# Wire-free robotic lawn mower

**Who and why**
- Owners of medium gardens want a mown lawn without burying a boundary wire.
- The mower finds its way by RTK satellite positioning and cameras. These must see sky and lawn and stay aligned after knocks.

**Business**
- 6,000 a year.
- Works cost below €450, with tooling written off over four years.

**Mowing**
- Cutting width at least 230 mm.
- Cutting height set from the owner's phone, at least from 25 to 50 mm.
- Travel speed at least 0.4 m/s.
- 3 hours of mowing per charge.
- Slopes up to 50 % (27°).

**Size and handling**
- At most 720 mm long, 500 mm wide and 470 mm high, to pass garden gates and fit its shelter.
- At most 15 kg. One person carries it by one grip.
- The owner changes the blades from outside with a hand tool.

**Environment**
- Outdoors in sun, dust and clippings, 0 to 55 °C.
- Hosed down after use: IPX5.

**Must fit**
- Our charging dock: two prongs with centres 42 mm apart, entering the front 125 mm above the ground.

**Safety (EN 50636-2-107)**
- A stop control on top that works wherever it is pressed.
- Blades at rest within 2 s of a stop or of the mower being lifted.
- Contact with a person, pet or post is sensed and stops the mower.

---

## What the lawn asks, in numbers

I size at the brief's limit of 15 kg, or 147 N.

- **Climb:** 147 × sin 26.6° = 66 N, plus about 13 N of rolling drag (coefficient 0.1). At a 110 mm wheel radius, 79 × 0.11 / 2 = 4.3 N m per wheel.
- **Energy:** I estimate a mean draw of 66 W, of which 3 W hold the brakes off, so 3 h takes 198 Wh.
- **Front wheel:** nose-down, about half the weight may rest on one caster. Doubled for bumps, that is 150 N.
- **Bump:** 15 kg at 0.5 m/s carries 1.9 J.

## Where the weight and the blades sit

Two driven wheels stand at the rear and two casters at the front, with the cutter between them. The casters sweep a 70 mm radius, which leaves 9 mm to the blade circle. The packs lie just ahead of the axle, to load the driven wheels.

| Choice | Taken | Alternative | Why it loses |
|---|---|---|---|
| Cutter | one disc, 260 mm | two small discs | a second motor, driver and brake against the cost aim |
| Drive | geared motors inboard | ungeared hub motors | each must hold 4.3 N m itself; through 100:1 it is 0.043 N m before losses |
| Caster | one bent rod | moulded fork | a fork needs its own mould and a separate axle and stem |
| Energy | two 99 Wh packs | one | 99 / 66 = 1.5 h |
| Bump sensing | whole shell floats | moving nose bar | misses contacts at the flanks |
| Mast | on the chassis | on the shell | cameras would shift up to 15 mm with the shell |
| Shell | injection moulded | thermoformed | nine bosses would be bonded on by hand, 6,000 times a year |

## Getting up a wet bank

Each wheel has a 35 W brushless motor with a 100:1 planetary gearbox, rated at 5 N m with a 12 N m peak. One wheel can briefly do the work of both, 8.7 N m. With the brake behind its motor, each unit reaches 138 mm inward from its port, so 22 mm stays free between them and the mower stays narrow.

The shaft runs in a 6902 bearing. It is weakest where it steps to 12 mm with two flats, 24 mm from the tread's middle. With the whole weight on one wheel, 147 × 24 / 141 mm³ = 25 MPa in bending. The peak torque's twist and the step's notch must be added and set against the shaft steel's limit.

Each caster's 7.94 mm rod is axle, leg, arm and stem in one. Its leg stands 39 mm from the wheel's mid-plane: 150 × 39 / 49 mm³ = 119 MPa, against about 205 MPa yield for soft 304. The stem slides 8 mm in its bushes, so a magnet on top reports that the nose is lifted. When the tail is lifted first, the casters stay loaded, and the inertial unit must sense the tilt. Mowing down a 27° slope tilts it as much, so the driven wheels need a lift sensor too, one that feels their load, as they are bolted fast and can't drop.

## Cutting from 20 to 60 mm

A 90 W motor drives the disc directly at 3,000 rpm. Tips at 130 mm radius run at 41 m/s. Each of the six free-swinging blades pulls at most 0.003 × 0.112 × 314² = 33 N on its screw. A skid plate on its own bearing can stand still on the grass under the disc. Two holes in it are turned under each blade screw in turn.

Setting the height by phone needs a powered lift. A Tr8 × 2 screw holds by its own friction, with no brake. The lift motor gives 0.14 × 35/17 = 0.29 N m at the screw. At 25 % efficiency that is about 230 N. The carriage weighs about 22 N, and friction in its two 32 mm sleeves roughly doubles that; the bellows adds an untested share.

## A shell that feels, a mast that doesn't

The shell stands on four rubber posts. A magnet under its nose moves over a Hall sensor inside the sealed chassis. The mast's tower passes through a slot that stops the shell after 10 mm backward or 5 mm forward.

The stop button has a magnet under each end and two separate sensor channels. It clears two latches past the controller; relays then short the wheel motors and brake the cutter through resistors, and spring-applied brakes close on all three motors.

## Keeping the hose out

The chassis is a tub and lid with a foam seal squeezed from 4.6 to 3 mm. Solid rubber would bow the lid between its screws. O-rings seal the motor ports and the head, and a bellows seals the cutter. The mast drains, and membrane vents let chassis and head breathe.

## What the main pieces are made of

At 6,000 a year moulds pay, and colour in the plastic saves painting the covers.

| Pieces | Material | Process and its demand |
|---|---|---|
| Shell, mast, head bowl, dome, console, wheel covers | ASA | moulded; draft, and slides for side openings |
| Tub, lid, handle, wheel bodies, guard deck | PP-GF30 | moulded; ribs thinner than walls |
| Motor cup, lift frame, disc, skid plate | PA6-GF30 | moulded; cup bores reamed |
| Motor flanges; battery cases | PBT-GF30; PC-ABS V0 | moulded |
| Side guards | PP | moulded; tough against stones |
| Treads, caster tyres | TPE | moulded over keyed rims |
| Posts, bumper strip, bellows | EPDM | pressed |
| Lift gears | acetal | moulded |
| Caster stems | stainless 304 | bent, drilled, tapped |
| Lift screw, collars, skid retainer | stainless 303 | turned |
| Blades | stainless 420 | stamped, hardened, ground |
| Heat sink, wheel hubs | aluminium A380 | die-cast |
| Charging contacts | phosphor bronze | stamped and formed |

Motors, bearings, cells, cameras, antenna, vision module, O-rings, shaft seals and screws are bought.

## Wires that move

The cutter cable has a slack loop for the 40 mm stroke. One cable climbs the mast and one serves the keypad. Both lie in loops, so the top lifts 200 mm before they are unplugged.

## Building and opening it

1. Fit bushes, switch, handle, contacts and drives to the tub.
2. Build the lift; add bellows, guard and disc from below.
3. Push up the casters; add packs, boards and seal.
4. Build lid, shell, mast and head as one top, plug it in and set it on.
5. Fit the wheels and drive 16 lid screws from below.

For service the whole top comes off again, with the cameras undisturbed.

## Check against the brief

| Target | Verdict |
|---|---|
| Works cost €450 | not costed; the single disc, rod casters and unpainted covers serve it, the brakes and the packs' 3.45 Ah cells strain it. Parts, labour and tooling over 4 × 6,000 mowers must be priced |
| 720 × 500 × 470 mm | met: 650 with the shell forward, which leaves 70 for the thicker nose; 443, 422 |
| 15 kg | 13.6 kg as drawn; the thicker nose and any tail weight must share the other 1.4 kg; to be weighed |
| Carried by one grip | rear handle; to be tested |
| Width 230 mm | met: 260 mm |
| Height 25 to 50 mm | met: 20 to 60 mm |
| 0.4 m/s | met: 0.5 m/s |
| 3 h | 199 / 66 = 3.0 h on paper. Current must hold the brakes off while mowing; at half voltage their 12 W of coils take a quarter, 3 W. Cells of 3.3 Ah would last 190 / 66 = 2.9 h, so the packs have 3.45 Ah cells of the same size. Not shown, as the draw is an estimate without margin: it must be measured, and the packs enlarged if it is above 66 W |
| 50 % slope | torque met: 4.3 of 5 N m rated; grip needs the deeper lugs or tail weight, to be tested |
| IPX5; 0 to 55 °C, sun, dust, clippings | to be tested; the heat inside must be worked out first. Lithium-ion cells commonly may be charged only up to 45 °C, so charging must wait while they are hotter |
| Dock | met: contacts 42 mm apart, slots centred 125 mm up |
| Blade change | met: one screw per blade, from below |
| Sky and lawn seen; aligned after knocks | antenna on top; the cameras' view over the nose must be drawn; mast fixed to the chassis; to be tested |
| Stop wherever pressed | to be tested |
| Blades at rest in 2 s | after a stop, met on paper: through the resistors alone I estimate 80 J falling below 0.2 J, which is slow but not yet still, so a spring-applied brake of 0.4 N m closes too. By itself it takes 2 × 80 / (314 × 0.4) = 1.3 s; to be tested. After a lift, missed: a tail lifted first can pass for a slope until the driven wheels have their sensor |
| Contact stops the mower | open: the shell gives 10 of the 31 mm needed, so the soft nose must come first. The tyres stand 12 mm outside the shell; there the motors' current must report a contact; to be tested |

**Trade-offs**
- Braking at 4 m/s² from 0.5 m/s takes 31 mm, but the shell gives 10 mm. At its stop the mower still does about 0.4 m/s. The cameras must slow it first, and the bumper is the last resort. So the nose strip, now 7 mm thick, must become thick and soft enough to yield the missing 21 mm beyond the shell's travel, and 5 mm more for each 10 ms of sensing delay, yet clear the dock. It must stay stiffer than the posts, so that the shell moves and is sensed first.
- Without power, shorted motors alone would let the mower creep on a slope. So each wheel motor has a spring-applied brake, at some cost. To hold the mower alone if the other wheel slips takes 66 × 0.11 / 100 = 0.073 N m. The brake has 0.1 N m, which is 10 N m at the wheel and stays under the gearbox's 12 N m peak.
- Going downhill, weight leaves the driven wheels, so grip is poorest there. Deeper lugs or tail weight, within the 15 kg, must be sized by tests down a wet 50 % slope.
- The packs hold no reserve for ageing. At 80 % capacity they last 199 × 0.8 / 66 = 2.4 h; would the buyer pay for a reserve? Larger packs could grow only upward in their bay, so their fit among the cables under the lid would have to be checked.

**Open points**
- The model below still lacks the rear lift sensor, the soft nose and the deeper lugs or tail weight for downhill grip.
- Its release waits for these, for the pricing, sums and tests named above, and for the buyer's answer on a reserve against ageing.

design.py (build123d, millimetres) builds the pieces and their assembly, and ends with product, the parts list, where each made piece names the folder of its shop programs. Its other words: bodies: what moves as one, the first standing still; joins: how the copies of a body hold; joints: a tree, each at 0 in the pose drawn; holds_by: the pair that keeps a setting, or hand, or load; lifted: off the floor for this move; stops: copies that meet at the end of a range; couples: gears, screws, belts and cables; rolls: how it runs on the floor; springs: their two ends; cables: drawn only; order: each copy with the way it comes from, and how far; show: about six seconds of the product at work; along: threaded on before the wire is fixed; limbs: a latch, tab or flap that bends as part of its piece; yearly: how many are made in a year; spec: the ratings, loads, sizes and flows of such a product; turn: leaves its place by turning; drives: what moves each axis; unit: two parts of one bought reducer or screw. Part 1 of 4:

FILE: design.py
"""Wire-free robotic lawn mower. The nose points to -y, the left side to +x; the origin lies on the floor under the rear axle."""
import functools
import math
from itertools import accumulate

from build123d import *


WALL = 3
SIDES = (1, -1)
PILOT_4, CLEAR_4, BOSS_4 = 3.2, 4.3, 8.4  # thread-forming screw 3.9
PILOT_3, CLEAR_3, BOSS_3 = 2.4, 3.3, 6.4  # thread-forming screw 2.9
INSERT_HOLE, INSERT_LONG, CLEAR_M3 = 4, 5, 3.4  # heat-set insert M3
INSERT_M4 = (5.6, 6)  # hole and length of a heat-set insert M4, whose knurl is 6.3 across
BOARD = 1.6
LID_SEAL, GASKET = (3.4, 4.6), (3, 2)  # width and free height of the foam seals: the lid's, and the gaskets of console and heat sink
CORNER_R, ROOT_R = 1.5, 0.75  # inside corners of the mouldings: between walls, and at the roots of ribs and bosses

# Shell. Stations from the nose to the tail: the chamfer's lower edge (x, y, z), its upper edge (x, y, z), the skirt band's height and stand-out.
SHELL_STATIONS = [
    (0, -521, 163, 0, -503, 182, 112, 3.5), (55, -519, 163, 48, -502, 182, 112, 3.5), (98, -514, 163, 85, -498, 182, 112, 3.5),
    (127, -502, 165, 110, -488, 184, 112, 3.5), (145, -483, 168, 125, -473, 188, 113, 3.5), (155, -459, 172, 134, -452, 193, 138, 3.5),
    (163, -435, 175, 141, -429, 198, 139, 3.5), (176, -383, 182, 154, -378, 208, 139, 3.5), (188, -301, 192, 167, -299, 220, 139, 3.5),
    (195, -245, 199, 174, -247, 225, 139, 3.5), (193, -228, 200, 172, -235, 226, 139, 3.5), (178, -205, 201, 157, -213, 229, 139, 3.5),
    (163, -182, 202, 141, -189, 233, 139, 3.5), (158, -166, 203, 135, -170, 235, 139, 0), (157, -145, 204, 135, -146, 237, 139, 0),
    (157, -60, 210, 139, -60, 241, 139, 0), (156, 40, 213, 139, 34, 242, 139, 0), (152, 74, 213, 133, 60, 240, 139, 0),
    (136, 96, 213, 120, 73, 241, 139, 0), (108, 104, 213, 98, 77, 243, 139, 0), (55, 107, 213, 50, 79, 244, 139, 0), (0, 108, 213, 0, 80, 245, 139, 0)]
# Roof: y, height of the crown, fall of the shoulders beside the spine.
ROOF_ROWS = [(130, 241, 0.04), (50, 247, 0.06), (-30, 250, 0.1), (-110, 249.5, 0.15), (-190, 244.5, 0.15), (-270, 234.5, 0.11), (-350, 221.5, 0.08), (-430, 204, 0.06), (-510, 181.5, 0.05), (-590, 152, 0.03)]
SPINE_X, SPINE_SAG = 72, 1.5  # outside, the creases of roof and chamfer are left sharp
CREASE_FACET = 1.2  # inside, a facet fills the notch of each of the chamfer's creases
SKIRT_Z, SKIRT_LEAN, SKIRT_DATUM = 75, 0.026, 200  # the skirt has 1.5 degrees of draft
ARCH = [(150, 40, 0), (150, 173, 0), (-104, 172, 34), (-121, 40, 0)]
STRIP_Z, STRIP_TOP, STRIP_END, STRIP_THICK, STRIP_STOP = 78.5, 95, -265, 7, -226
SLOT_Z, SLOT_HIGH, SLOT_X = 125, 20, (3.5, 40)
CHANNEL_X, CHANNEL_Y, CHANNEL_Z, CHANNEL_RISE = 52, -225, 236.5, 0.087
BUMP = (-5, 10)  # travel of the floating shell, forward and back
POSTS = [(s * x, y) for x, y in ((113, -322), (114, 10)) for s in SIDES]
POST_COLLAR = (6, 2.6)  # the ears' screws seat on these and not on the rubber
POST_EARS, BALL_Z, BALL_D, STUD_Z = 19, 199.5, 10, 208
BUMP_MAGNET, GATE_PIP = (0, -440, 184), (0, -112.5, 250.5)

# Console
PANEL = [(66, -16, 9), (78, 74, 4), (-78, 74, 4), (-66, -16, 9)]
PANEL_Z, PANEL_WALL, CONSOLE_Z, CONSOLE_EAR_Z, CONSOLE_FLOOR = 245, 2.5, 228, 231, 219
CONSOLE_SCREWS, PANEL_COLLAR = [(s * x, y) for x, y in ((80, 2), (87, 54)) for s in SIDES], 240
CONSOLE_COVER_SCREWS, CONSOLE_COVER_SEAT, CONSOLE_BOSS_Z = [(0, -22), (0, 80)], 222, 235  # they hold the cover to the console in the middle of its long sides
STOP_Y, STOP_SIZE, STOP_TOP, STOP_SKIRT, STOP_TRAVEL = 10, (70, 31), 263, 248, 3
STOP_POSTS, STOP_GUIDE, STOP_TUBE, STOP_PIN = 10.5, (216, 251), 12, 5  # two shoulder screws run in tubes that pass right through the sealed console
STOP_MAGNET_X, STOP_MAGNET = 22.5, (8, 8)  # one under each end: wherever the button is pressed home, one of them sinks 2 at least
KEYS, KEY_SIZE, KEY_PLUNGER = [(x, 63) for x in (-22, 0, 22)], (13, 7), 5.4
DISPLAY, LAMPS, LAMP_D = (30, 12, 1.5, 13, 42), [(x, y) for y in (37.5, 49.5) for x in (-12, -24, -36)], 3
TAG_AT = (50, 47)  # the contactless tag lies under a printed field
CONSOLE_CABLE, CONSOLE_WELL, CONSOLE_GROOVE, MAT_SQUEEZE, GROMMET_HOLE = (48, 18), (32, 205), (-1.1, 2.1, 1.25), 0.5, 16  # a plug passes a grommet's hole endwise
RAIN_AT, RAIN_SIZE, RAIN_PINS = (-53, 10), (19, 25), 4
KEYPAD_Z, KEYPAD_SCREWS = 232, [(s * x, y) for x, y in ((40, -5), (44, 62)) for s in SIDES]

# Mast and head. Mast rows: z, half width, y of the rear corners.
MAST_ROWS = [(230, 50, -97), (286, 47, -116), (345, 45.5, -118.5)]
MAST_BOW, MAST_BLEND, MAST_FRONT, MAST_NOSE, MAST_DECK, MAST_GAP, CORBEL_Z = 10.5, 4, -177, -225, 304, 0.8, 313.5
TOWER, TOWER_SCREWS, MAST_CABLE = (72, 44, 7, 0, -145), [(s * 27, y) for y in (-157.5, -132.5) for s in SIDES], (0, -141)
TOWER_NECK, MAST_DRAINS = (30, 311), [(12, 4, 1.5, 0, y) for y in (-169.4, -117)]  # the cable's grommet stands above the mast's drained deck
HEAD_Y, HEAD_R, HEAD_WALL, RING_Z, RING_TOP, BOWL_Z = -210, 106.5, 3.5, 367, 377, 327.5
DOME_CURVE = [(HEAD_R, RING_TOP), (103.3, 387), (97, 395.2), (86.5, 404), (73.5, 411), (59.5, 416), (43, 419.5), (22, 421.5), (0, 422)]
BOWL_CURVE = [(HEAD_R, RING_Z), (104.7, 356), (100, 345.5), (92, 338.3), (80, 332.8), (56, BOWL_Z)]
LAP_R, LAP_DEEP, LAP_SEAL, HEAD_RING = 104.8, 1.5, (1.6, 2.7), (206, 2)  # the lap bonded into the dome; width and height of the O-ring's gland in the bowl
FACE_Y, BROW_Z = -81, 359.5
STEREO_WINDOW, COLOUR_WINDOW, GLASS = (80, 15, 7.4, -18, 346), (30, 23, 5, 46, 347), 1.2
DOME_SCREWS, DOME_SEAT = [(s * x, y) for x, y in ((92, -16), (72, 59)) for s in SIDES], 363.5
CORBEL_SCREWS, NECK_SCREWS, SINK_SCREWS = [(s * 35, -8) for s in SIDES], [(s * 14, 42) for s in SIDES], [(s * 39, -33) for s in SIDES]
CORBEL_SEAT, MAST_VENT = 317.5, (5, 3.5, 0.5, 0, MAST_DECK - 2.5)
SINK_X, SINK_Y, SINK_Z, SINK_FINS, SINK_PAD = 33, (-75, -18), 319, 15, (34, 22, 4, 0, -33)
SINK_REBATE, SPREADER, GAP_PAD = (0.5, 3.7, 1.3), 5, 0.8
VISION_Z, VISION_SCREWS = 337.5, [(s * 26, y) for y in (-44, -8) for s in SIDES]
BRACKET_Z, BRACKET_Y, BRACKET_SCREWS, SHEET = 338, -64, [(s * 47, -54) for s in SIDES], 1.21
CAMERA_SCREWS, CAMERA_LEADS, LEAD_HOLE = [(x, 349) for x in (-48, 12, 40, 52)], [(x, 349) for x in (-18, 26)], 6
HEAD_BOARD_Z, HEAD_BOARD_R, ANTENNA_SCREWS, STANDOFF = 366, 100, [(s * 28, t * 28) for s in SIDES for t in SIDES], 15
SIM_COVER, SIM_X = (22, 12, 4, 24, 353), 95
BOWL_DIMPLE = (79, 20, 12, 0.6)  # x, y, diameter and depth of the round field under the SIM cover
HEAD_VENT, VENT_HOLE = (0, 20), 12.2  # membrane vent M12
SIM_HOLDER, SIM_Z, SIM_SCREWS = (28, 20, 1.5, 75, 24), 350.5, [(65, 24 + s * 6) for s in SIDES]
AERIALS, AERIAL_Z, AERIAL_RIB = {"Mobile": (-72, 4, 70), "Wi-Fi": (70, -20, 36)}, (343, 357), 2.4  # x, y and length of the aerials on their ribs

# Chassis
TUB_HALF = [(108, -470, 26), (138, -300, 80), (138, 84, 24), (92, 84, 8), (87, 34, 8)]
TUB_WALL, LID_WALL, TUB_DRAFT, RIM_Z, RIM_OUT, GROOVE = 4, 3.5, 1, 176, 5, (-1, 2.8, 3)
BAY_Z, BAY_Y, DECK_Z, PILLAR_Z = 78, (-120, 49), 122, 102
GUARDED_SCREW, LID_SEAT, LID_BOSS = (146, -270), 168, 184  # the lid screws go in from below, so lid, shell, mast and head lift off as one
LID_SCREWS = [(s * x, y) for x, y in ((42, 42), (106, 91.5), (146, 48), (146, -70), (146, -152), GUARDED_SCREW, (129, -397)) for s in SIDES]
NOSE_SCREWS, NOSE_DROP, NOSE_SPIGOT = [(s * 56, -478) for s in SIDES], 2, 7  # these two bosses are let into the tub, so that the bumped shell passes over them
HOOD, HOOD_Z, LID_TOP, LID_GATE = (192, 222, 22, 0, -206), 224, RIM_Z + LID_WALL, (0, -152.3)
HANDLE_TOP, HANDLE_BELLY = (124, 113), 93
HANDLE_Y, HANDLE_SCREWS = (66, 84), [(s * 102, y) for y in (61, 73) for s in SIDES]
SWITCH_AT, SWITCH_D, SWITCH_TRAVEL = (-120, 62), 16, 2
MAIN_OUTLINE = [(18, -27, 3), (18, -39, 2), (128, -39, 3), (128, 72, 10), (98, 72, 3), (98, 27, 3), (-98, 27, 3), (-98, 44, 3), (-128, 44, 3), (-128, -39, 3), (-18, -39, 2), (-18, -27, 3)]
MAIN_Z, MAIN_SCREWS = 140, [(0, 19), *[(s * x, y) for x, y in ((48, -32), (121, -32), (112, 33)) for s in SIDES]]
FRONT_SIZE, FRONT_Y, FRONT_Z, FRONT_SCREWS = (158, 24), -444, 160, [(s * 56, -444) for s in SIDES]
PACK, PACK_Y, PACK_X, PACK_Z, PACK_SEAM, PACK_WALL = (110, 75, 55), -78, 59, 84, 48, 2
PACK_SCREWS, PACK_LUG = [(s * 50, t * 31.7) for s in SIDES for t in SIDES], 12
CLAMP_Z, CLAMP_SCREWS = PACK_Z + PACK[2], [(s * 123, PACK_Y) for s in SIDES]
CARRIER_Z, CARRIER_SCREWS, CONTACT_X, CONTACT_Y, CONTACT = 110, [(0, y) for y in (-458, -415)], 21, -418, (16, 0.76)
CARRIER_Y, CARRIER_HALF, CARRIER_RAIL = (-507, -407), 37, 119  # the dock's prongs come to rest on the rails, so a leaf is never pressed further
CHARGE_HOLE, CHARGE_WIRES, VENT_AT, LID_CABLE = (0, -441), 1.8, (-60, -370), (56, -70)

# Drive wheels; along the axle, sizes count outward from the middle of the tread
AXLE_Z, TRACK, WHEEL_R, TREAD_R, RIM_R, WHEEL_HALF, LUGS = 110, 390, 110, 99.5, 95, 26, 20
WEB_Z, RIM_END, COVER_FOOT, COVER_WALL, DISH_Z = -22.5, 21.5, -0.5, 2.5, 12.5
CAP_R, CAP_SEAT, CAP_TOP, CAP_HOLE = 20.5, 19.5, 24, 18
CAP_FINGERS, CAP_FINGER_WIDE, CAP_FINGER_R = 4, 10, CAP_HOLE - 0.1  # the hub cap's snap fingers
GATE_FLAT = RIM_R - 0.4  # keeps the cover's gate clear of the tread
COVER_SCREWS = [(r, a + k * 120) for r, a in ((81, 0), (41, 60)) for k in range(3)]
HUB_Z, HUB_FLATS, SHAFT_D, SHAFT_FLATS, AXLE_D = (-24, 2.5, 6.5), 20, 12, 9.5, 15  # the nut clamps the hub against the step from 12 to 15
PORT_X, PORT_D, PORT_SCREWS, FLANGE_THICK = 149, 56, [(s * 27, t * 27) for s in SIDES for t in SIDES], 4
PORT_RING, PORT_GLAND, PORT_LEAD_IN = (55, 2), (58.7, 2.6), (2, 18)  # O-ring; bore and length of its gland; length and angle of the lead-in, ISO 3601-2
GEARBOX_LONG, MOTOR_LONG, GEARBOX_SCREWS, WHEEL_RATIO = 58, 62, [(21, k * 90) for k in range(4)], 100

# Casters
CASTER_X, CASTER_Y, CASTER_R, CASTER_HALF, CASTER_RIM, TRAIL = 89, -449, 46, 21.5, 38.5, 24
STEM_D, PIN_D = 7.938, 2.5  # 5/16 inch bar, a slip fit in 608 bearings; ISO 8752 spring pin
ROD, ROD_BEND, ROD_OUT, ROD_ARM_Z, STEM_TOP, CASTER_DROP = 8, 12, 39, 102, 159, 8
CASTER_BEARINGS, CASTER_SCREWS, CASTER_SEAM, CASTER_MEET = (-12, 13.5), [(25, 45 + k * 90) for k in range(4)], 33, 6
COLLAR_Z, SOCKET_TOP, STEM_CAP_Z, BUSH_SEAT = (114.5, 121), 150, (144.5, 167), 10  # the seats are reamed H7 in line
GRIP = 0.15  # by which a moulded seat is smaller than its ball bearing

# Cutter and lift
CUTTER_Y, CUT_HIGH, LIFT, CUT_R, PIVOT_R, BLADES, BLADE = -260, 60, 40, 130, 103, 6, (35, 18, 0.61)
BLADE_PHASE, DISC_Z, DISC_R, SKID_Z, SKID_R, DISC_SCREWS = 34, 61.2, 113, 52, 113, [(18.5, 30 + k * 120) for k in range(3)]
CUTTER_HUB_Z, SKID_BEARING, SKID_SEAT = (DISC_Z + WALL, 72, 80), (12, 21, 5), 55.6  # 6801; height of its lower face
GUARD_Z, GUARD_R, GUARD_SCREWS = 76, 126, [(34.5, 45 + k * 90) for k in range(4)]
FENCE = [(139, -106, 3), (147, -106, 3), (154, 39.5, 4.5), (162, 39.5, 1.5), (161, 94, 4), (146, 94, 3), (140, 40, 10)]
FENCE_Z, FENCE_SCREWS = (54, 74), [(145, -70), (149, 34)]
CUP_Z, CUP_R, CUP_FLOOR, CARRIAGE_Z, CUTTER_MOTOR, MOTOR_SCREWS = 81, 42, 4, 173, (57, 66), [(19, 45 + k * 90) for k in range(4)]
MOTOR_PILOT, MOTOR_RING, MOTOR_GROOVE = 25, (48, 1.5), 1.15
GUIDES = [(s * 52, 30) for s in SIDES]  # halfway between the load and the screw, so the sleeves can't jam
ROD_SLOT = (ROD + 1.6, ROD + 0.06, ROD / 2)  # the left rod is pressed into the tub; the right one floats sideways in this slot and follows the cup as it swells
FRAME_Z, FRAME_X, FRAME_FOOT, FRAME_SCREWS = 205, 71, 139, [(s * 84, y) for y in (20, 78) for s in SIDES]
SCREW_Y, LEAD, MODULE, PINION_TEETH, GEAR_TEETH, GEAR_Z, GEAR_WIDE = 57, 2, 1, 17, 35, 210, 6
PINION_Y = SCREW_Y + MODULE * (PINION_TEETH + GEAR_TEETH) / 2
NUT_SCREWS, LIFT_MOTOR_SCREWS = [(s * 10, SCREW_Y) for s in SIDES], [(s * 14, PINION_Y) for s in SIDES]
HOME_MAGNET, HEIGHT_AT, HEIGHT_SIZE, HEIGHT_SCREWS = (-32, 44), (-42, 55), (36, 30), [(-54, 46), (-54, 64)]
BELLOWS_R, BELLOWS_FOLDS, BELLOWS_SCREWS = (44, 61), 4, [(70.5, 22.5 + k * 45) for k in range(8)]

# Plugs in their sockets: length, depth, height. Plugs that would do harm if swapped differ in family or in ways. On the boards: kind, x, y, turn, side (1 above, -1 below)
PLUGS = {"Pack plug": (8, 9, 16.5), "Dock plug": (12, 9, 16.5), "Switch plug": (16, 9, 16.5), "Wheel plug": (19, 9, 17.5), "Cutter plug": (22, 9, 17.5), "Lift plug": (17.4, 5.8, 9.8),
         "Head plug": (14.9, 5.8, 9.8), "Keypad plug": (22, 4.5, 8), "Signal plug": (14, 4.5, 8), "Side plug": (14, 7.6, 5)}
VH_WAYS, VH_PITCH = {"Pack plug": 2, "Dock plug": 3, "Switch plug": 4}, 3.96
MAIN_PLUGS = {"pack left": ("Pack plug", -62, -32, 0, 1), "pack right": ("Pack plug", -74, -32, 0, 1), "charge": ("Dock plug", -108, -32, 180, 1), "switch": ("Switch plug", -77, -7, 0, 1),
              "wheel left": ("Wheel plug", 32, -33, 0, 1), "wheel right": ("Wheel plug", -32, -33, 0, 1), "cutter": ("Cutter plug", 78, -33, 0, 1),
              "lift": ("Lift plug", 102, -33, 0, 1), "height": ("Signal plug", -122, -14, 90, 1), "front": ("Signal plug", 122, 4, 90, 1),
              "keypad": ("Keypad plug", 56, 22, 0, 1), "head": ("Head plug", -24, 21, 0, 1)}
HEAD_PLUGS = {"mast": ("Head plug", 0, 69, 0, -1), "vision": ("Signal plug", 0, -22, 0, -1)}
KEYPAD_PLUG, FRONT_PLUG, HEIGHT_PLUG = ("Keypad plug", *CONSOLE_CABLE, 90, -1), ("Side plug", 26, 7, 0, 1), ("Side plug", 6, 10, 0, 1)


def polar(r, angle):
    return r * math.cos(math.radians(angle)), r * math.sin(math.radians(angle))


def circle_of(places):
    return [polar(r, a) for r, a in places]


def mirrored(half):
    return [*half, *[(-x, *rest) for x, *rest in half[::-1]]]


def rect(w, h, r, x=0, y=0):
    return [(x + a * w / 2, y + b * h / 2, r) for a, b in ((1, -1), (1, 1), (-1, 1), (-1, -1))]


def hexagon(flats, r=0.4):
    return [(*polar(flats / math.sqrt(3), 60 * k), r) for k in range(6)]


def outline(corners, grow=0, z=0):
    """A closed outline through corners (x, y, radius), moved outward by grow."""
    points, ends = [Vector(x, y, z) for x, y, _ in corners], []
    hand = math.copysign(1, sum(a.X * b.Y - b.X * a.Y for a, b in zip(points, points[1:] + points[:1])))
    for k, p in enumerate(points):
        a, b = (p - points[k - 1]).normalized(), (points[(k + 1) % len(points)] - p).normalized()
        turn = math.atan2(a.cross(b).Z, a.dot(b))
        p = p + Vector(a.Y + b.Y, -a.X - b.X) * (hand * grow / (1 + a.dot(b)))
        r = corners[k][2] and max(corners[k][2] + grow * hand * math.copysign(1, turn), 0.3)
        back = r * math.tan(abs(turn) / 2)
        ends.append((p - a * back, p + (b - a).normalized() * (r / math.cos(turn / 2) - r), p + b * back) if r else (p,))
    edges = []
    for k, end in enumerate(ends):
        edges += [Edge.make_three_point_arc(*end)] if len(end) > 1 else []
        edges.append(Edge.make_line(end[-1], ends[(k + 1) % len(ends)][0]))
    return Wire(edges)


def stepped(corners, levels):
    """A solid of one outline that stands grow outside it at each of the levels (z, grow)."""
    return Solid.make_loft([outline(corners, grow, z) for z, grow in levels], ruled=True)


def prism(corners, z0, z1, draft=0, grow=0):
    """The outline at z0, drawn to z1 and narrowing by the draft."""
    if not draft:
        return Solid.extrude(Face(outline(corners, grow, z0)), (0, 0, z1 - z0))
    return stepped(corners, sorted([(z0, grow), (z1, grow - abs(z1 - z0) * math.tan(math.radians(draft)))]))


def border(corners, inner, outer, z0, z1):
    """What lies between the outline grown by inner and by outer."""
    return prism(corners, z0, z1, grow=outer) - prism(corners, z0, z1, grow=inner)


def across(corners, half, grow=0):
    """A side outline (y, z, radius), drawn across from x = -half to half."""
    return Plane.YZ.location * prism(corners, -half, half, grow=grow)


def ahead(corners, y0, y1, draft=0, grow=0):
    """A front outline (x, z, radius), drawn from y0 to y1."""
    return Plane.XZ.location * prism(corners, -y0, -y1, draft, grow)


def turned(points):
    """A section (radius, z), revolved about z."""
    return Solid.revolve(Face(Wire.make_polygon([(r, 0, z) for r, z in points])), 360, Axis.Z)


def rounded(points):
    """A section (radius, z) whose corners may have a radius as their third size, revolved about z."""
    return Solid.revolve(Face(Plane.XZ.location * outline([(*point, 0)[:3] for point in points])), 360, Axis.Z)


def sharp_edges(part, hand, where):
    """The edges at which two faces meet sharply, in a ridge (hand 1) or a groove (hand -1), and whose middle lies where asked."""
    sides = {}
    for face in part.faces():
        for edge in filter(lambda edge: where(edge @ 0.5), face.edges()):
            sides.setdefault(edge, []).append(face.normal_at(edge @ 0.5))
    return [edge for edge, normals in sides.items() if len(normals) == 2 and normals[0].get_angle(normals[1]) > 30 and hand * normals[0].cross(normals[1]).dot(edge % 0.5) > 0]


def inside_corners(part, where=lambda at: True):
    return sharp_edges(part, -1, where)


def outside_corners(part, where=lambda at: True):
    return sharp_edges(part, 1, where)


def on_level(*heights):
    return lambda at: any(abs(at.Z - z) < 0.01 for z in heights)


def close_to(places, reach):
    return lambda at: any(math.dist((at.X, at.Y), place[:2]) < reach for place in places)


def peg(d, z0, z1, draft=0):
    """A round peg, d across at z0, narrowing toward z1 by the draft."""
    return turned([(0, z0), (d / 2, z0), (d / 2 - abs(z1 - z0) * math.tan(math.radians(draft)), z1), (0, z1)])


def tube(bore, d, z0, z1):
    return turned([(bore / 2, z0), (d / 2, z0), (d / 2, z1), (bore / 2, z1)])


def boss(d, root, tip):
    """A moulded boss, d across at its tip."""
    return peg(d, tip, root, -0.6)


def pilot(d, mouth, end):
    """A cored hole, d across at half its depth."""
    return peg(d + abs(end - mouth) * math.tan(math.radians(0.55)), mouth, end, 0.55)


def rib(a, b, thick, root, tip):
    """A moulded rib from a to b, of that thickness at its root."""
    along = Vector(*b) - Vector(*a)
    return Pos((Vector(*a) + Vector(*b)) / 2) * Rot(0, 0, math.degrees(math.atan2(along.Y, along.X))) * prism(rect(along.length, thick, 0), root, tip, 0.6)


def rooted_rib(a, b, thick, root, tip):
    """A moulded rib whose flanks run out into the floor in a radius."""
    along, foot = Vector(*b) - Vector(*a), thick / 2 + 2 * ROOT_R
    section = mirrored([(foot, root - 1, 0), (foot, root, 0), (thick / 2, root, ROOT_R), (thick / 2 - (tip - root) * math.tan(math.radians(0.6)), tip, 0)])
    return Pos((Vector(*a) + Vector(*b)) / 2) * Rot(0, 0, math.degrees(math.atan2(along.Y, along.X))) * across(section, along.length / 2)


def each(places, *solids):
    """Copies of the solids at each of the places (x, y)."""
    return [Pos(x, y) * solid for x, y in places for solid in solids]


def around(count, *solids, start=0):
    return [Rot(0, 0, start + k * 360 / count) * solid for k in range(count) for solid in solids]


def faired(rows, count):
    """Rows at even steps along the plan of their first two sizes, on curves that never overshoot."""
    steps = [math.dist(a[:2], b[:2]) for a, b in zip(rows, rows[1:])]
    rates = [[(v - u) / h for u, v in zip(a, b)] for a, b, h in zip(rows, rows[1:], steps)]
    level = lambda rate: [v if k in (0, 3) else 0 for k, v in enumerate(rate)]
    slopes = [level(rates[0]), *([(p * j + q * h) / (h + j) if k in (0, 1, 3, 4) and p * q > 0 and max(p / q, q / p) < 3 else 2 * p * q / (p + q) if p * q > 0 else 0
                                  for k, (p, q) in enumerate(zip(a, b))] for a, b, h, j in zip(rates, rates[1:], steps, steps[1:])), level(rates[-1])]
    starts, out = [0, *accumulate(steps)], []
    for i in range(count):
        s = starts[-1] * i / (count - 1)
        k = max(k for k in range(len(steps)) if starts[k] <= s)
        t, h = (s - starts[k]) / steps[k], steps[k]
        out.append([(1 + 2 * t) * (1 - t) ** 2 * a + t * (1 - t) ** 2 * h * p + t * t * (3 - 2 * t) * b + t * t * (t - 1) * h * q for a, b, p, q in zip(rows[k], rows[k + 1], slopes[k], slopes[k + 1])])
    return out


# ---------------------------------------------------------------- shell

@functools.cache
def shell_plan():
    """For each station: the chamfer's lower and upper edge, the way outward, the band's height and its stand-out."""
    rows = faired(SHELL_STATIONS, 84)
    ways = [Vector(0, -1), *(Vector(b[1] - a[1], a[0] - b[0]).normalized() for a, b in zip(rows, rows[2:])), Vector(0, 1)]
    return [(Vector(*r[:3]), Vector(*r[3:6]), way, *r[6:]) for r, way in zip(rows, ways)]


def on_wall(low, way, z, out):
    return Vector(low.X, low.Y, z) + way * (out + (SKIRT_DATUM - z) * SKIRT_LEAN)


def girth(points):
    """A line all round the shell through the points of its left half."""
    ends = [Vector((points[1] - points[0]).length, 0, 0), Vector(-(points[-1] - points[-2]).length, 0, 0)]
    left = Edge.make_spline(points, ends, parameters=list(range(len(points))), scale=False)
    right = Edge.make_spline([Vector(-p.X, p.Y, p.Z) for p in points[::-1]], ends[::-1], parameters=list(range(len(points))), scale=False)
    return Wire([left, right])


def belt(levels):
    """A solid that follows the skirt band and stands out from it at each of the levels (z, out)."""
    return Solid.make_loft([girth([on_wall(low, way, z, band + out) for low, _, way, _, band in shell_plan()]) for z, out in levels], ruled=True)


def roof(inset, spine=SPINE_X):
    sections = []
    for y, crown, fall in ROOF_ROWS:
        top, edge = crown - inset * 1.02, crown - inset * 1.02 - SPINE_SAG * (spine / SPINE_X) ** 2
        corners = [(spine, y, edge), (230, y, edge - fall * (230 - spine)), (230, y, 30)]
        corners += [(-x, y, z) for x, y, z in corners[::-1]]
        sections.append(Wire([*(Edge.make_line(a, b) for a, b in zip(corners, corners[1:])), Edge.make_three_point_arc(corners[-1], (0, y, top), corners[0])]))
    return Solid.make_loft(sections)


def channel_z(y):
    return CHANNEL_Z + (y - CHANNEL_Y) * CHANNEL_RISE


def channel(inset):
    """The shallow trough that the mast stands in."""
    rise = [Pos(0, 0, channel_z(y) - inset) * Plane.XZ.offset(-y).location * outline(mirrored([(CHANNEL_X + inset * 0.4, 0, 0), (CHANNEL_X + 14 + inset * 0.4, 14, 0)])) for y in (-345, -40)]
    return Solid.make_loft(rise, ruled=True)


def blunted(start, end, top, cut):
    """Points up the chamfer from start toward end, with a facet that cuts back each of its creases: the skirt's, and that under the roof top."""
    way = (end - start).normalized()
    edge, normal = max(top.find_intersection_points(Axis(start, way)), key=lambda hit: hit[0].Z)
    return start - Vector(0, 0, cut), start + way * cut, edge - way * cut, edge - way * cut + (way + (way - normal * way.dot(normal)).normalized()).normalized() * 6 * cut


@functools.cache
def shell_form(inset, bottom, blunt=0):
    """The shell as a solid, inset under its skin; its chamfer's creases may be blunted."""
    plan, sink = shell_plan(), Vector(0, 0, -0.42 * inset)
    crease = [on_wall(low, way, low.Z, -inset) + sink for low, _, way, _, _ in plan]
    over = [p + (high - low) * 1.45 for p, (low, high, *_) in zip(crease, plan)]
    top = roof(inset)
    slope = [list(row) for row in zip(*(blunted(p, q, top, blunt) for p, q in zip(crease, over)))] if blunt else [crease, over]
    girths = [[on_wall(low, way, bottom, band - inset) for low, _, way, _, band in plan],
              [on_wall(low, way, z - 4, band - inset) + sink for low, _, way, z, band in plan],
              [on_wall(low, way, z, -inset) + sink for low, _, way, z, _ in plan],
              *slope, [Vector(p.X, p.Y, 275) for p in slope[-1]]]
    with BuildPart() as form:
        add(Solid.make_loft([girth(g) for g in girths], ruled=True))
        add(top, mode=Mode.INTERSECT)
        add(channel(inset), mode=Mode.SUBTRACT)
    return form.part


def nose_slots(y0, y1):
    low, high = SLOT_Z - SLOT_HIGH / 2, SLOT_Z + SLOT_HIGH / 2
    return [ahead([(s * SLOT_X[0], low, 3), (s * SLOT_X[1], low, 9), (s * SLOT_X[1], high, 9), (s * SLOT_X[0], high, 3)], y0, y1) for s in SIDES]


def panel_window():
    return stepped(PANEL, [(232, 0.3), (PANEL_Z - 0.5, 0.5), (PANEL_Z + 9.5, 7)])


def panel_collar():
    """The collar round the console; its root runs out into the roof's underside in a radius."""
    with BuildPart() as room:
        add(roof(WALL - 0.1, spine=100))
        extrude(Face(outline(PANEL, 6.5, 252)), 15, dir=(0, 0, -1), taper=15, mode=Mode.SUBTRACT)
        fillet(outside_corners(room.part, lambda at: at.Z > PANEL_COLLAR - 2 and math.hypot(at.X, at.Y - 30) < 97), CORNER_R)
    return prism(PANEL, PANEL_COLLAR, 252, grow=8) - room.part


def mast_opening():
    """A slot round the tower, under the mast: the shell slides along it, swings about it, and stops on its ends."""
    wide, long, r, x, y = TOWER
    return prism(rect(wide + 3.4, long + BUMP[1] - BUMP[0] + 2.3, r + 1, x, y - sum(BUMP) / 2), 228, 256)


def make_shell():
    with BuildPart() as room:
        add(shell_form(WALL, SKIRT_Z - 10, blunt=CREASE_FACET))
        fillet(outside_corners(room.part, lambda at: at.Z > 220 and abs(at.X) < SPINE_X and at.Y < 0), CORNER_R)  # under the channel's banks
        add(belt([(SKIRT_Z - 8, STRIP_THICK - WALL), (STRIP_TOP - 4, STRIP_THICK - WALL), (STRIP_TOP - 2, -WALL - 1)]) & prism(rect(440, STRIP_STOP - STRIP_END - 2 * WALL, 0, 0, (STRIP_END + STRIP_STOP) / 2), 60, 100, 1))
        add(panel_collar(), mode=Mode.SUBTRACT)
        add(each(POSTS, boss(BOSS_4 + 0.4, 250, STUD_Z)), mode=Mode.SUBTRACT)
        add(each(CONSOLE_SCREWS, boss(BOSS_3, 250, CONSOLE_EAR_Z)), mode=Mode.SUBTRACT)
        add(Pos(*BUMP_MAGNET[:2]) * boss(13.4, 210, BUMP_MAGNET[2]), mode=Mode.SUBTRACT)
    with BuildPart() as shell:
        add(shell_form(0, SKIRT_Z))
        fillet(inside_corners(shell.part, lambda at: at.Z > 220), CORNER_R)
        add(belt([(SKIRT_Z, 4.6), (STRIP_Z, 4.6)]) & prism(rect(440, 300, 0, 0, STRIP_END - 148), 60, 100))  # lip under the bumper strip
        add(belt([(SKIRT_Z, STRIP_THICK), (STRIP_TOP - 1, STRIP_THICK), (STRIP_TOP + 2, -1)]) & prism(rect(440, STRIP_STOP - STRIP_END, 0, 0, (STRIP_END + STRIP_STOP) / 2), SKIRT_Z - 1, 100, 1))
        add(Pos(*GATE_PIP) * peg(7, 0, -4.5, -3))  # takes the sprue under the mast
        add(room.part, mode=Mode.SUBTRACT)
        fillet(inside_corners(shell.part, on_level(STRIP_Z)), CORNER_R)
        fillet(inside_corners(shell.part, close_to([*POSTS, BUMP_MAGNET], 8)) + inside_corners(shell.part, close_to(CONSOLE_SCREWS, 4)), ROOT_R)
        fillet(inside_corners(shell.part, lambda at: at.Z < STRIP_TOP - 2 and STRIP_END + 2 < at.Y < STRIP_STOP - 2), CORNER_R)
        add([across(ARCH, 230), *nose_slots(-540, -510), panel_window(), mast_opening()], mode=Mode.SUBTRACT)
        add([Pos(x, y) * pilot(PILOT_4, STUD_Z, 218.3 if y < 0 else 239) for x, y in POSTS], mode=Mode.SUBTRACT)
        add(each(CONSOLE_SCREWS, pilot(PILOT_3, CONSOLE_EAR_Z, 242.5)), mode=Mode.SUBTRACT)
        add(Pos(*BUMP_MAGNET) * turned([(0, 0), (5.05, 0), (5.05, 3), (4, 3), (3.8, 14), (0, 14)]), mode=Mode.SUBTRACT)
    return shell.part


def make_bumper_strip():
    with BuildPart() as strip:
        add(belt([(STRIP_Z, STRIP_THICK - 1.2), (STRIP_Z + 2, STRIP_THICK), (STRIP_TOP - 2.5, STRIP_THICK), (STRIP_TOP, STRIP_THICK - 2)]))
        add(belt([(STRIP_Z - 1, CORNER_R + 1.1), (STRIP_Z + CORNER_R, 0.1), (STRIP_TOP + 1, 0.1)]), mode=Mode.SUBTRACT)  # relieved for the radius in the shell's lip
        split(bisect_by=Plane.XZ.offset(0.3 - STRIP_END), keep=Keep.TOP)
    return strip.part


def make_shell_post():
    """A rubber column that bends when the shell is bumped; its top snaps over a ball stud."""
    ball = BALL_Z - LID_TOP
    with BuildPart() as post:
        add(turned([(0, 0), (12.5, 0), (12, ball - 9.5), (8.6, ball - 5), (8.2, ball + 3.5), (7.4, ball + 4.5), (0, ball + 4.5)]))
        add(prism(rect(12, 2 * POST_EARS + 12, 5.8), 0, 3))
        add(turned([(0, 0), (10.3, 0), (9.8, ball - 10.5), (6.8, ball - 7.2), (0, ball - 7.2)]), mode=Mode.SUBTRACT)
        with Locations((0, 0, ball)):
            Sphere(BALL_D / 2, mode=Mode.SUBTRACT)
        add(turned([(0, ball), (4.1, ball), (4.1, ball + 3.3), (5.3, ball + 4.5), (0, ball + 4.5)]), mode=Mode.SUBTRACT)
        add(each([(0, s * POST_EARS) for s in SIDES], peg(POST_COLLAR[0] + 0.2, 0, 3)), mode=Mode.SUBTRACT)
    return post.part


STOP_GUIDES, STOP_MAGNETS = ([(s * x, STOP_Y) for s in SIDES] for x in (STOP_POSTS, STOP_MAGNET_X))


def stop_bore():
    """A stop screw's guide: close across the button, so that it can't tip, and flared along it, so that either end can go down without jamming."""
    return Solid.make_loft([outline(rect(STOP_PIN + along, STOP_PIN + across, STOP_PIN / 2), z=z) for z, along, across in ((STOP_GUIDE[0], 0.6, 0.25), (PANEL_Z, 4, 0.8))], ruled=True)


def console_ears(z0, z1):
    """The screws' ears on the flanges of the console and its cover."""
    plans = [rect(16, 10, 4.5, x - math.copysign(3, x), y) for x, y in CONSOLE_SCREWS] + [rect(10, 16, 4.5, x, y - math.copysign(3, y)) for x, y in CONSOLE_COVER_SCREWS]
    return [prism(plan, z0, z1) for plan in plans]


def make_console():
    under, plinth, foot = PANEL_Z - PANEL_WALL, rect(*STOP_SIZE, 6, 0, STOP_Y), STOP_GUIDE[0]
    with BuildPart() as console:
        add(prism(PANEL, PANEL_Z, CONSOLE_Z, -0.6, grow=-0.1))
        add(prism(PANEL, CONSOLE_Z, CONSOLE_EAR_Z, grow=3))
        add(console_ears(CONSOLE_Z, CONSOLE_EAR_Z))
        add(prism(PANEL, CONSOLE_Z, under, 1, grow=-PANEL_WALL), mode=Mode.SUBTRACT)
        fillet(inside_corners(console.part, on_level(CONSOLE_EAR_Z, under)), PANEL_WALL / 2)
        add(each(CONSOLE_COVER_SCREWS, boss(BOSS_3, CONSOLE_EAR_Z, CONSOLE_BOSS_Z)))
        fillet(inside_corners(console.part, close_to(CONSOLE_COVER_SCREWS, 4)), ROOT_R)
        add(prism(plinth, PANEL_Z, STOP_SKIRT - 0.5, 1, grow=-2.6) - prism(plinth, STOP_SKIRT - 0.5, PANEL_Z, 1, grow=-4.2))
        add(each(STOP_GUIDES, boss(STOP_TUBE, under, foot + 1), peg(STOP_TUBE, foot + 1, foot, 35)))
        add(each(KEYPAD_SCREWS, boss(BOSS_3, under, KEYPAD_Z + BOARD)))
        add(each(STOP_GUIDES, stop_bore()), mode=Mode.SUBTRACT)
        add(each(KEYPAD_SCREWS, pilot(PILOT_3, KEYPAD_Z, under + 0.5)), mode=Mode.SUBTRACT)
        add(each(KEYS, prism(rect(*KEY_SIZE, 3), under, PANEL_Z, grow=0.3)) + each(LAMPS, peg(LAMP_D + 0.1, under, PANEL_Z)), mode=Mode.SUBTRACT)
        add([prism(rect(*DISPLAY), PANEL_Z - GLASS, PANEL_Z, grow=0.15), prism(rect(*DISPLAY), under, PANEL_Z, grow=-2)], mode=Mode.SUBTRACT)
        add(prism(rect(*RAIN_SIZE, 4, *RAIN_AT), under, PANEL_Z, grow=-1.1), mode=Mode.SUBTRACT)
        add(each(CONSOLE_SCREWS, peg(CLEAR_3, CONSOLE_Z, CONSOLE_EAR_Z)) + each(CONSOLE_COVER_SCREWS, pilot(PILOT_3, CONSOLE_Z, CONSOLE_BOSS_Z)), mode=Mode.SUBTRACT)
    return console.part


def cable_well(inset):
    """The room under the keypad's plug in which its wires gather."""
    d, floor = CONSOLE_WELL
    return Pos(*CONSOLE_CABLE) * peg(d - 2 * inset, CONSOLE_FLOOR + 1 + inset, floor + inset, 2)


def make_console_cover():
    (inner, outer, deep), wall = CONSOLE_GROOVE, 2
    with BuildPart() as cover:
        add([prism(PANEL, CONSOLE_Z, CONSOLE_FLOOR, 2), cable_well(0)])
        fillet(outside_corners(cover.part, on_level(CONSOLE_FLOOR)), 1.5 * wall)
        fillet(outside_corners(cover.part, on_level(CONSOLE_WELL[1])), CORNER_R)
        add(prism(PANEL, CONSOLE_Z - PANEL_WALL, CONSOLE_Z, grow=3))
        add(console_ears(CONSOLE_Z - PANEL_WALL, CONSOLE_Z))
        add([prism(PANEL, CONSOLE_Z, CONSOLE_FLOOR + wall, 2, grow=-2.2), cable_well(wall)], mode=Mode.SUBTRACT)
        fillet(inside_corners(cover.part, lambda at: at.Z < CONSOLE_Z - PANEL_WALL + 0.1), wall / 2)
        fillet(outside_corners(cover.part, on_level(CONSOLE_FLOOR + wall)), 1.5 * wall)
        add(each(CONSOLE_COVER_SCREWS, boss(BOSS_3, CONSOLE_Z - PANEL_WALL, CONSOLE_COVER_SEAT)))
        fillet(inside_corners(cover.part, close_to(CONSOLE_COVER_SCREWS, 4)), ROOT_R)
        add(each(CONSOLE_SCREWS + CONSOLE_COVER_SCREWS, peg(CLEAR_3, CONSOLE_FLOOR, CONSOLE_Z)), mode=Mode.SUBTRACT)
        add([*each([CONSOLE_CABLE, *STOP_GUIDES], peg(GROMMET_HOLE, CONSOLE_WELL[1], CONSOLE_Z)), border(PANEL, inner - 0.05, outer + 0.05, CONSOLE_Z - deep, CONSOLE_Z)], mode=Mode.SUBTRACT)
        fillet(inside_corners(cover.part, on_level(CONSOLE_Z - deep)), 0.4)
    return cover.part


def groove_seal(corners, groove, section):
    """A ring of closed-cell EPDM foam (ASTM D1056 2A2) in the middle of its groove (inner, outer, depth), squeezed from both faces by a good third in all."""
    middle, (wide, high) = sum(groove[:2]) / 2, section
    with BuildPart() as seal:
        add(border(corners, middle - wide / 2, middle + wide / 2, 0, high))
    return seal.part


def make_console_seal():
    return groove_seal(PANEL, CONSOLE_GROOVE, GASKET)


STOP_MAGNET_Z = STOP_SKIRT + 0.5


def make_stop_button():
    (posts, magnets), under = ([(x, 0) for x, _ in places] for places in (STOP_GUIDES, STOP_MAGNETS)), STOP_TOP - 2.5
    (d, high), hole, seat = STOP_MAGNET, INSERT_M4[0], STOP_GUIDE[1]
    with BuildPart() as button:
        add(prism(rect(*STOP_SIZE, 6), STOP_SKIRT, STOP_TOP, 1))
        fillet(button.faces().sort_by(Axis.Z)[-1].edges(), 1.5)
        add(prism(rect(*STOP_SIZE, 6), STOP_SKIRT, under, 1, grow=-2.1), mode=Mode.SUBTRACT)
        fillet(inside_corners(button.part), 1.2)
        add(each(posts, boss(hole + 4, under, seat)) + each(magnets, boss(d + 3, under, STOP_MAGNET_Z)))
        add(each(posts, peg(hole + 0.06, seat, under, 0.55)), mode=Mode.SUBTRACT)
        add(each(magnets, peg(d + 0.16, STOP_SKIRT, STOP_MAGNET_Z + high, 0.55), peg(d - 0.7, STOP_SKIRT, under, 0.6)), mode=Mode.SUBTRACT)
        fillet(inside_corners(button.part, on_level(under)), 0.4)  # the springs seat close round the bosses
    return button.part

STOP_SPRING = (0.9, 12.2, STOP_TOP - 2.5 - PANEL_Z)  # wire, outside, fitted length


def make_stop_spring():
    with BuildPart() as spring:
        add(tube(STOP_SPRING[1] - 2 * STOP_SPRING[0], STOP_SPRING[1], 0, STOP_SPRING[2]))
    return spring.part


def make_key_mat():
    """Three silicone keys on a web over their switches; its wall is squeezed between the keypad board and the panel, and seals the key holes."""
    top, foot, mat = PANEL_Z - PANEL_WALL, KEYPAD_Z + BOARD, rect(66, 14, 3, 0, KEYS[0][1])
    with BuildPart() as keys:
        add([prism(mat, foot - MAT_SQUEEZE, top, 1), border(mat, -1.5, -0.4, top, top + MAT_SQUEEZE)])
        add(prism(mat, foot - MAT_SQUEEZE, top - 1, 1, grow=-1.6), mode=Mode.SUBTRACT)
        add(each(KEYS, prism(rect(*KEY_SIZE, 3), top, PANEL_Z + 1.3, 3), peg(4, top - 1, foot + KEY_PLUNGER, 2)))
    return keys.part


def make_rain_tray():
    pins = [(s * RAIN_PINS, 0) for s in SIDES]
    with BuildPart() as tray:
        add(prism(rect(*RAIN_SIZE, 4), PANEL_Z, PANEL_Z + 1))
        add(prism(rect(*RAIN_SIZE, 4), PANEL_Z, PANEL_Z - 4.5, 1, grow=-1.2))
        add(prism(rect(*RAIN_SIZE, 4), PANEL_Z + 1, PANEL_Z - 2, 15, grow=-2.2), mode=Mode.SUBTRACT)
        add(each(pins, peg(3.1, PANEL_Z - 5, PANEL_Z)), mode=Mode.SUBTRACT)
    return tray.part


# ---------------------------------------------------------------- mast and head

def mast_section(z, half, rear, front, inset, blend=0):
    half, rear, back = half - inset, rear - inset * 1.1, rear + MAST_BOW - inset * 1.05
    corners = [(-half, rear, 0), (-half, front, 0), (half, front, 0), (half, rear, 0)]
    section = Face(Wire([*(Edge.make_line(a, b) for a, b in zip(corners, corners[1:])), Edge.make_three_point_arc(corners[-1], (0, back, 0), corners[0])]))
    return Pos(0, 0, z) * section.fillet_2d(max(blend - inset, 2), section.vertices().group_by(Axis.Y)[-1]).outer_wire()


def mast_form(inset, front):
    return Solid.make_loft([mast_section(*row, front + 0.012 * (row[0] - MAST_ROWS[0][0]), inset, MAST_BLEND) for row in MAST_ROWS], ruled=True)


def mast_throat():
    """The hollow of the mast's front, between its apron and its corbel."""
    return [(-245, channel_z(-245) + 3.6, 0), (MAST_FRONT - 1, channel_z(MAST_FRONT) + 4, 9), (MAST_FRONT + 1, MAST_DECK, 3), (-245, CORBEL_Z + 4, 0)]


def mast_foot():
    return across([(-260, channel_z(-260) + MAST_GAP, 0), (-60, channel_z(-60) + MAST_GAP, 0), (-60, 200, 0), (-260, 200, 0)], 90)


def profile(points, start, end):
    return Edge.make_spline(points, [Vector(way).normalized() for way in (start, end)], parameters=[0, *accumulate((b - a).length for a, b in zip(points, points[1:]))], scale=False)


def bowl_form(inset=0):
    rim, *rest = BOWL_CURVE
    ways = [Vector(1, 0, 0), *(Vector(a[1] - b[1], 0, b[0] - a[0]).normalized() for a, b in zip(BOWL_CURVE, BOWL_CURVE[2:])), Vector(0, 0, -1)]
    points = [Vector(r, 0, z) - way * inset for (r, z), way in zip(BOWL_CURVE, ways)]
    corners = [points[-1], Vector(0, 0, points[-1].Z), Vector(0, 0, RING_Z), points[0]]
    curve = profile(points, (-0.06, 0, -1), (-1, 0, -0.16))
    return Solid.revolve(Face(Wire([curve, *(Edge.make_line(a, b) for a, b in zip(corners, corners[1:]))])), 360, Axis.Z).rotate(Axis.Z, 90)


def make_mast():
    deck, front = MAST_DECK + WALL, [(x, y + HEAD_Y) for x, y in CORBEL_SCREWS]
    necks = [(x, y + HEAD_Y) for x, y in NECK_SCREWS]
    with BuildPart() as skirt_room:
        add(mast_form(WALL, -200))
        add(across([(-80, 225, 0), (-80, MAST_DECK, 0), (MAST_FRONT + 4, MAST_DECK, 0), (MAST_FRONT + 2, 249, 9), (MAST_FRONT - 14, 236, 0), (MAST_FRONT - 14, 225, 0)], 60), mode=Mode.INTERSECT)
        fillet(outside_corners(skirt_room.part, lambda at: at.Z > 237), CORNER_R)
    with BuildPart() as head_room:
        add(Solid.make_loft([mast_section(z, half, rear, nose, 0) for z, half, rear, nose in ((deck, 42.9, -121.2, MAST_NOSE + 4.8), (350, 43.4, -120.7, MAST_NOSE + 4.3))], ruled=True))
        add(across([(MAST_FRONT, deck, 0), (-245, CORBEL_Z + 7, 0), (-245, 290, 0), (MAST_FRONT, 290, 0)], 60), mode=Mode.SUBTRACT)
        add([prism(rect(20, 26, 3, x + math.copysign(1.5, x), y - 5), CORBEL_SEAT + WALL, deck, -1) for x, y in front], mode=Mode.SUBTRACT)
        fillet(outside_corners(head_room.part, lambda at: at.Z < 349), CORNER_R)
        add(each(necks + front, boss(BOSS_4, deck - 1, BOWL_Z + 1)), mode=Mode.SUBTRACT)
        fillet(outside_corners(head_room.part, on_level(deck)), ROOT_R)
    with BuildPart() as mast:
        add(mast_form(0, MAST_NOSE))
        add([across(mast_throat(), 60), mast_foot(), skirt_room.part, head_room.part], mode=Mode.SUBTRACT)
        add(Pos(0, HEAD_Y) * bowl_form(), mode=Mode.SUBTRACT)
        add([ahead(rect(11, 30, 1, x, CORBEL_SEAT - 15), MAST_NOSE - 1, y + 5, 0.6, 0.1) for x, y in front], mode=Mode.SUBTRACT)
        add(ahead(rect(*MAST_VENT), MAST_FRONT - 6, MAST_FRONT + 6), mode=Mode.SUBTRACT)  # airs the mast
        add(each(front, peg(CLEAR_M3, CORBEL_SEAT, BOWL_Z)), mode=Mode.SUBTRACT)
        add(each(necks, pilot(PILOT_4, BOWL_Z, deck)), mode=Mode.SUBTRACT)
        add([*each(TOWER_SCREWS, peg(CLEAR_4, MAST_DECK, deck)), *(prism(rect(*drain), MAST_DECK, deck) for drain in MAST_DRAINS)], mode=Mode.SUBTRACT)
        add(each([MAST_CABLE], peg(TOWER_NECK[0] + 1, MAST_DECK, deck), peg(TOWER_NECK[0] + LID_WALL, MAST_DECK, deck, 45)), mode=Mode.SUBTRACT)  # its mouth clears the radius at the neck's root
    return mast.part


def chin(inset):
    """The swelling under the cameras, which runs out into the bowl."""
    rows = [(FACE_Y - 3, 62, 64, 10), (-14, 72, 96, 22)]
    return Solid.make_loft([Plane.XZ.offset(-y).location * outline(mirrored([(low - inset, BOWL_Z + inset, r - inset), (high - inset, 362, 0)])) for y, low, high, r in rows], ruled=True)


def camera_step(inset):
    return across([(FACE_Y + inset + 0.7, 320, 0), (FACE_Y + inset, BROW_Z + inset * 1.2, 0), (-112, BROW_Z + 3 + inset * 0.5, 0), (-112, 320, 0)], 110)


def window_seats(out=2):
    return [solid for window in (STEREO_WINDOW, COLOUR_WINDOW) for solid in (ahead(rect(*window), FACE_Y - out, FACE_Y + 0.3 + GLASS, grow=0.15), ahead(rect(*window), FACE_Y - out, FACE_Y + 6, grow=-2))]


SIM_PLACE = Plane.YZ.offset(SIM_X).location


def sim_port(out=14):
    return SIM_PLACE * prism(rect(*SIM_COVER), -5, out)


def lap_seat(rim, way, deep):
    """The bore that takes the light ring, with a lead-in."""
    return turned([(0, rim - way), (LAP_R + 0.4, rim - way), (LAP_R + 0.4, rim), (LAP_R, rim + way * 0.6), (LAP_R, rim + way * deep), (0, rim + way * deep)])


HEAD_CABLE = (MAST_CABLE[0], MAST_CABLE[1] - HEAD_Y)


def grommet_seat(inset):
    """A flat place in the bowl's floor, inside the mast."""
    return Pos(*HEAD_CABLE) * peg(27 - 2 * inset, BOWL_Z + inset, BOWL_Z + inset + 6, -3)


def make_head_bowl():
    floor = BOWL_Z + HEAD_WALL
    with BuildPart() as room:
        add([bowl_form(HEAD_WALL), chin(HEAD_WALL), grommet_seat(HEAD_WALL)])
        add(camera_step(WALL), mode=Mode.SUBTRACT)
        add(lap_seat(RING_Z, -1, LAP_SEAL[1]))
        add(each(DOME_SCREWS, boss(13, BOWL_Z, HEAD_BOARD_Z)), mode=Mode.SUBTRACT)
        add(each(CORBEL_SCREWS + SINK_SCREWS, boss(8.4, BOWL_Z, BOWL_Z + 10)), mode=Mode.SUBTRACT)
        add(each(VISION_SCREWS, boss(BOSS_3, BOWL_Z, VISION_Z)), mode=Mode.SUBTRACT)
        add(each(BRACKET_SCREWS, boss(BOSS_3, BOWL_Z, BRACKET_Z)) + each(SIM_SCREWS, boss(BOSS_3, BOWL_Z, SIM_Z)), mode=Mode.SUBTRACT)
        add([rib((x, y - long / 2 - 1), (x, y + long / 2 + 1), AERIAL_RIB, BOWL_Z, AERIAL_Z[1] + 1) for x, y, long in AERIALS.values()], mode=Mode.SUBTRACT)
    with BuildPart() as bowl:
        add([bowl_form(), chin(0), grommet_seat(0)])
        add(camera_step(0), mode=Mode.SUBTRACT)
        add(room.part, mode=Mode.SUBTRACT)
        add([*window_seats(), sim_port()], mode=Mode.SUBTRACT)
        add(Pos(*BOWL_DIMPLE[:2]) * peg(BOWL_DIMPLE[2], BOWL_Z, BOWL_Z + 14, 1) - Pos(0, 0, BOWL_DIMPLE[3]) * bowl_form(), mode=Mode.SUBTRACT)
        add(each(DOME_SCREWS, peg(8, DOME_SEAT, BOWL_Z, -0.6), peg(CLEAR_M3 + 0.2, BOWL_Z, RING_Z)), mode=Mode.SUBTRACT)
        add(each(CORBEL_SCREWS + SINK_SCREWS, peg(INSERT_HOLE, BOWL_Z, BOWL_Z + 7.5)), mode=Mode.SUBTRACT)
        add([*each(VISION_SCREWS, pilot(PILOT_3, VISION_Z, BOWL_Z + 1.5)), *each(BRACKET_SCREWS, pilot(PILOT_3, BRACKET_Z, BOWL_Z + 1.5)), *each(SIM_SCREWS, pilot(PILOT_3, SIM_Z, floor + 3))], mode=Mode.SUBTRACT)
        add([*each(NECK_SCREWS, peg(CLEAR_4, BOWL_Z, floor)), prism(rect(*SINK_PAD), BOWL_Z, floor, grow=SINK_REBATE[0]), prism(rect(*SINK_PAD), BOWL_Z, BOWL_Z + SINK_REBATE[2], grow=SINK_REBATE[1])], mode=Mode.SUBTRACT)
        add([Pos(*HEAD_CABLE) * peg(GROMMET_HOLE, BOWL_Z, floor), Pos(*HEAD_VENT) * peg(VENT_HOLE, BOWL_Z, floor)], mode=Mode.SUBTRACT)  # both open into the drained mast
    return bowl.part


def make_sim_cover():
    """A rubber bung in front of the SIM holder."""
    with BuildPart() as cover:
        add(prism(rect(*SIM_COVER), -3, 14, grow=0.3))
        add(Pos(0, 0, 0.2) * SIM_PLACE.inverse() * bowl_form(), mode=Mode.INTERSECT)
        add(prism(rect(*SIM_COVER), -3, 0, grow=-2.5), mode=Mode.SUBTRACT)
    return cover.part


def make_light_ring():
    """Bonded into the dome; its spigot carries the O-ring, which seals in the bowl's bore and so needs no clamping."""
    lap, spigot, tip, top = LAP_R - 0.1, LAP_R - LAP_SEAL[0], RING_Z - LAP_SEAL[1] + 0.2, RING_TOP + LAP_DEEP
    with BuildPart() as ring:
        add(turned([(spigot - 1.9, tip), (spigot - 0.3, tip), (spigot, tip + 0.4), (spigot, RING_Z), (HEAD_R + 0.1, RING_Z), (HEAD_R - 0.1, RING_TOP), (lap, RING_TOP), (lap, top),
                    (spigot, top), (spigot - 0.2, RING_Z + 2), (spigot - 1.8, RING_Z + 1.5)]))
    return ring.part


def dome_form(inset=0):
    ways = [Vector(1, 0, 0), *(Vector(b[1] - a[1], 0, a[0] - b[0]).normalized() for a, b in zip(DOME_CURVE, DOME_CURVE[2:])), Vector(0, 0, 1)]
    points = [Vector(r, 0, z) - way * inset for (r, z), way in zip(DOME_CURVE, ways)]
    corners = [points[-1], Vector(0, 0, RING_TOP), points[0]]
    curve = profile(points, (-0.05, 0, 1), (-1, 0, 0))
    return Solid.revolve(Face(Wire([curve, *(Edge.make_line(a, b) for a, b in zip(corners, corners[1:]))])), 360, Axis.Z).rotate(Axis.Z, 90)


def make_dome():
    foot = HEAD_BOARD_Z + BOARD
    with BuildPart() as dome:
        add(dome_form())
        add([dome_form(HEAD_WALL - 0.3), lap_seat(RING_TOP, 1, LAP_DEEP + 0.1)], mode=Mode.SUBTRACT)
        add([post - (peg(230, 385, 430) - dome_form(1.5)) for post in each(DOME_SCREWS, boss(8, 410, foot))])
        add(each(DOME_SCREWS, peg(INSERT_HOLE, foot, foot + INSERT_LONG + 1), peg(INSERT_HOLE - 0.3, foot, 394, 0.6)), mode=Mode.SUBTRACT)
    return dome.part


def make_heat_sink():
    base, middle, long = BOWL_Z - 2.5, sum(SINK_Y) / 2, SINK_Y[1] - SINK_Y[0]
    pitch = (2 * SINK_X - 2.4) / (SINK_FINS - 1)
    with BuildPart() as sink:
        add(prism(rect(2 * SINK_X + 1, long + 1, 1.5, 0, middle), BOWL_Z, base, 2))
        add([prism(rect(2.4, long, 1, (k - (SINK_FINS - 1) / 2) * pitch, middle), base, SINK_Z, 2.5) for k in range(SINK_FINS)])
        add([prism(rect(13, 14, 3, x - math.copysign(1.5, x), y), BOWL_Z, base, 2) for x, y in SINK_SCREWS])
        add(prism(rect(*SINK_PAD), BOWL_Z, VISION_Z - SPREADER - GAP_PAD, 3))
        add(each(SINK_SCREWS, peg(3.7, base, BOWL_Z, 3)), mode=Mode.SUBTRACT)
    return sink.part


def make_sink_seal():
    return groove_seal(rect(*SINK_PAD), SINK_REBATE, GASKET)


BRACKET_WIDE, BRACKET_TOP, BRACKET_BACK, BRACKET_CORNER, BEND_R = 116, 357, -49, 2, 1.5


def make_camera_bracket():
    with BuildPart() as bracket:
        add(across([(BRACKET_BACK, BRACKET_Z, 0), (BRACKET_BACK, BRACKET_Z + SHEET, 0), (BRACKET_Y + SHEET, BRACKET_Z + SHEET, BEND_R), (BRACKET_Y + SHEET, BRACKET_TOP, 0),
                    (BRACKET_Y, BRACKET_TOP, 0), (BRACKET_Y, BRACKET_Z, BEND_R + SHEET)], BRACKET_WIDE / 2))
        fillet(bracket.edges().filter_by(Axis.Z).group_by(Axis.Y)[-1] + bracket.edges().filter_by(Axis.Y).group_by(Axis.Z)[-1], BRACKET_CORNER)
        add(each(BRACKET_SCREWS, peg(CLEAR_M3, BRACKET_Z - 1, BRACKET_Z + 2)), mode=Mode.SUBTRACT)
        add([Plane.XZ.location * Pos(*at) * peg(d, -BRACKET_Y - 3, -BRACKET_Y + 1) for d, places in ((CLEAR_M3, CAMERA_SCREWS), (LEAD_HOLE, CAMERA_LEADS)) for at in places], mode=Mode.SUBTRACT)
    return bracket.part


GROUND_PLANE, AERIAL_HOLE = (150, 0.91), 12


def make_ground_plane():
    with BuildPart() as plane:
        with BuildSketch():
            Circle(GROUND_PLANE[0] / 2)
            Circle(AERIAL_HOLE / 2, mode=Mode.SUBTRACT)
            with Locations(*ANTENNA_SCREWS):
                Circle(CLEAR_M3 / 2, mode=Mode.SUBTRACT)
        extrude(amount=GROUND_PLANE[1])
    return plane.part


# ---------------------------------------------------------------- wheels

RIM_KEY = [(RIM_R, 1.5, 0.6), (RIM_R + 1.2, 1.4), (RIM_R + 1.2, 0), (RIM_R, 0, 0.6)]  # the ridge that keys the tread
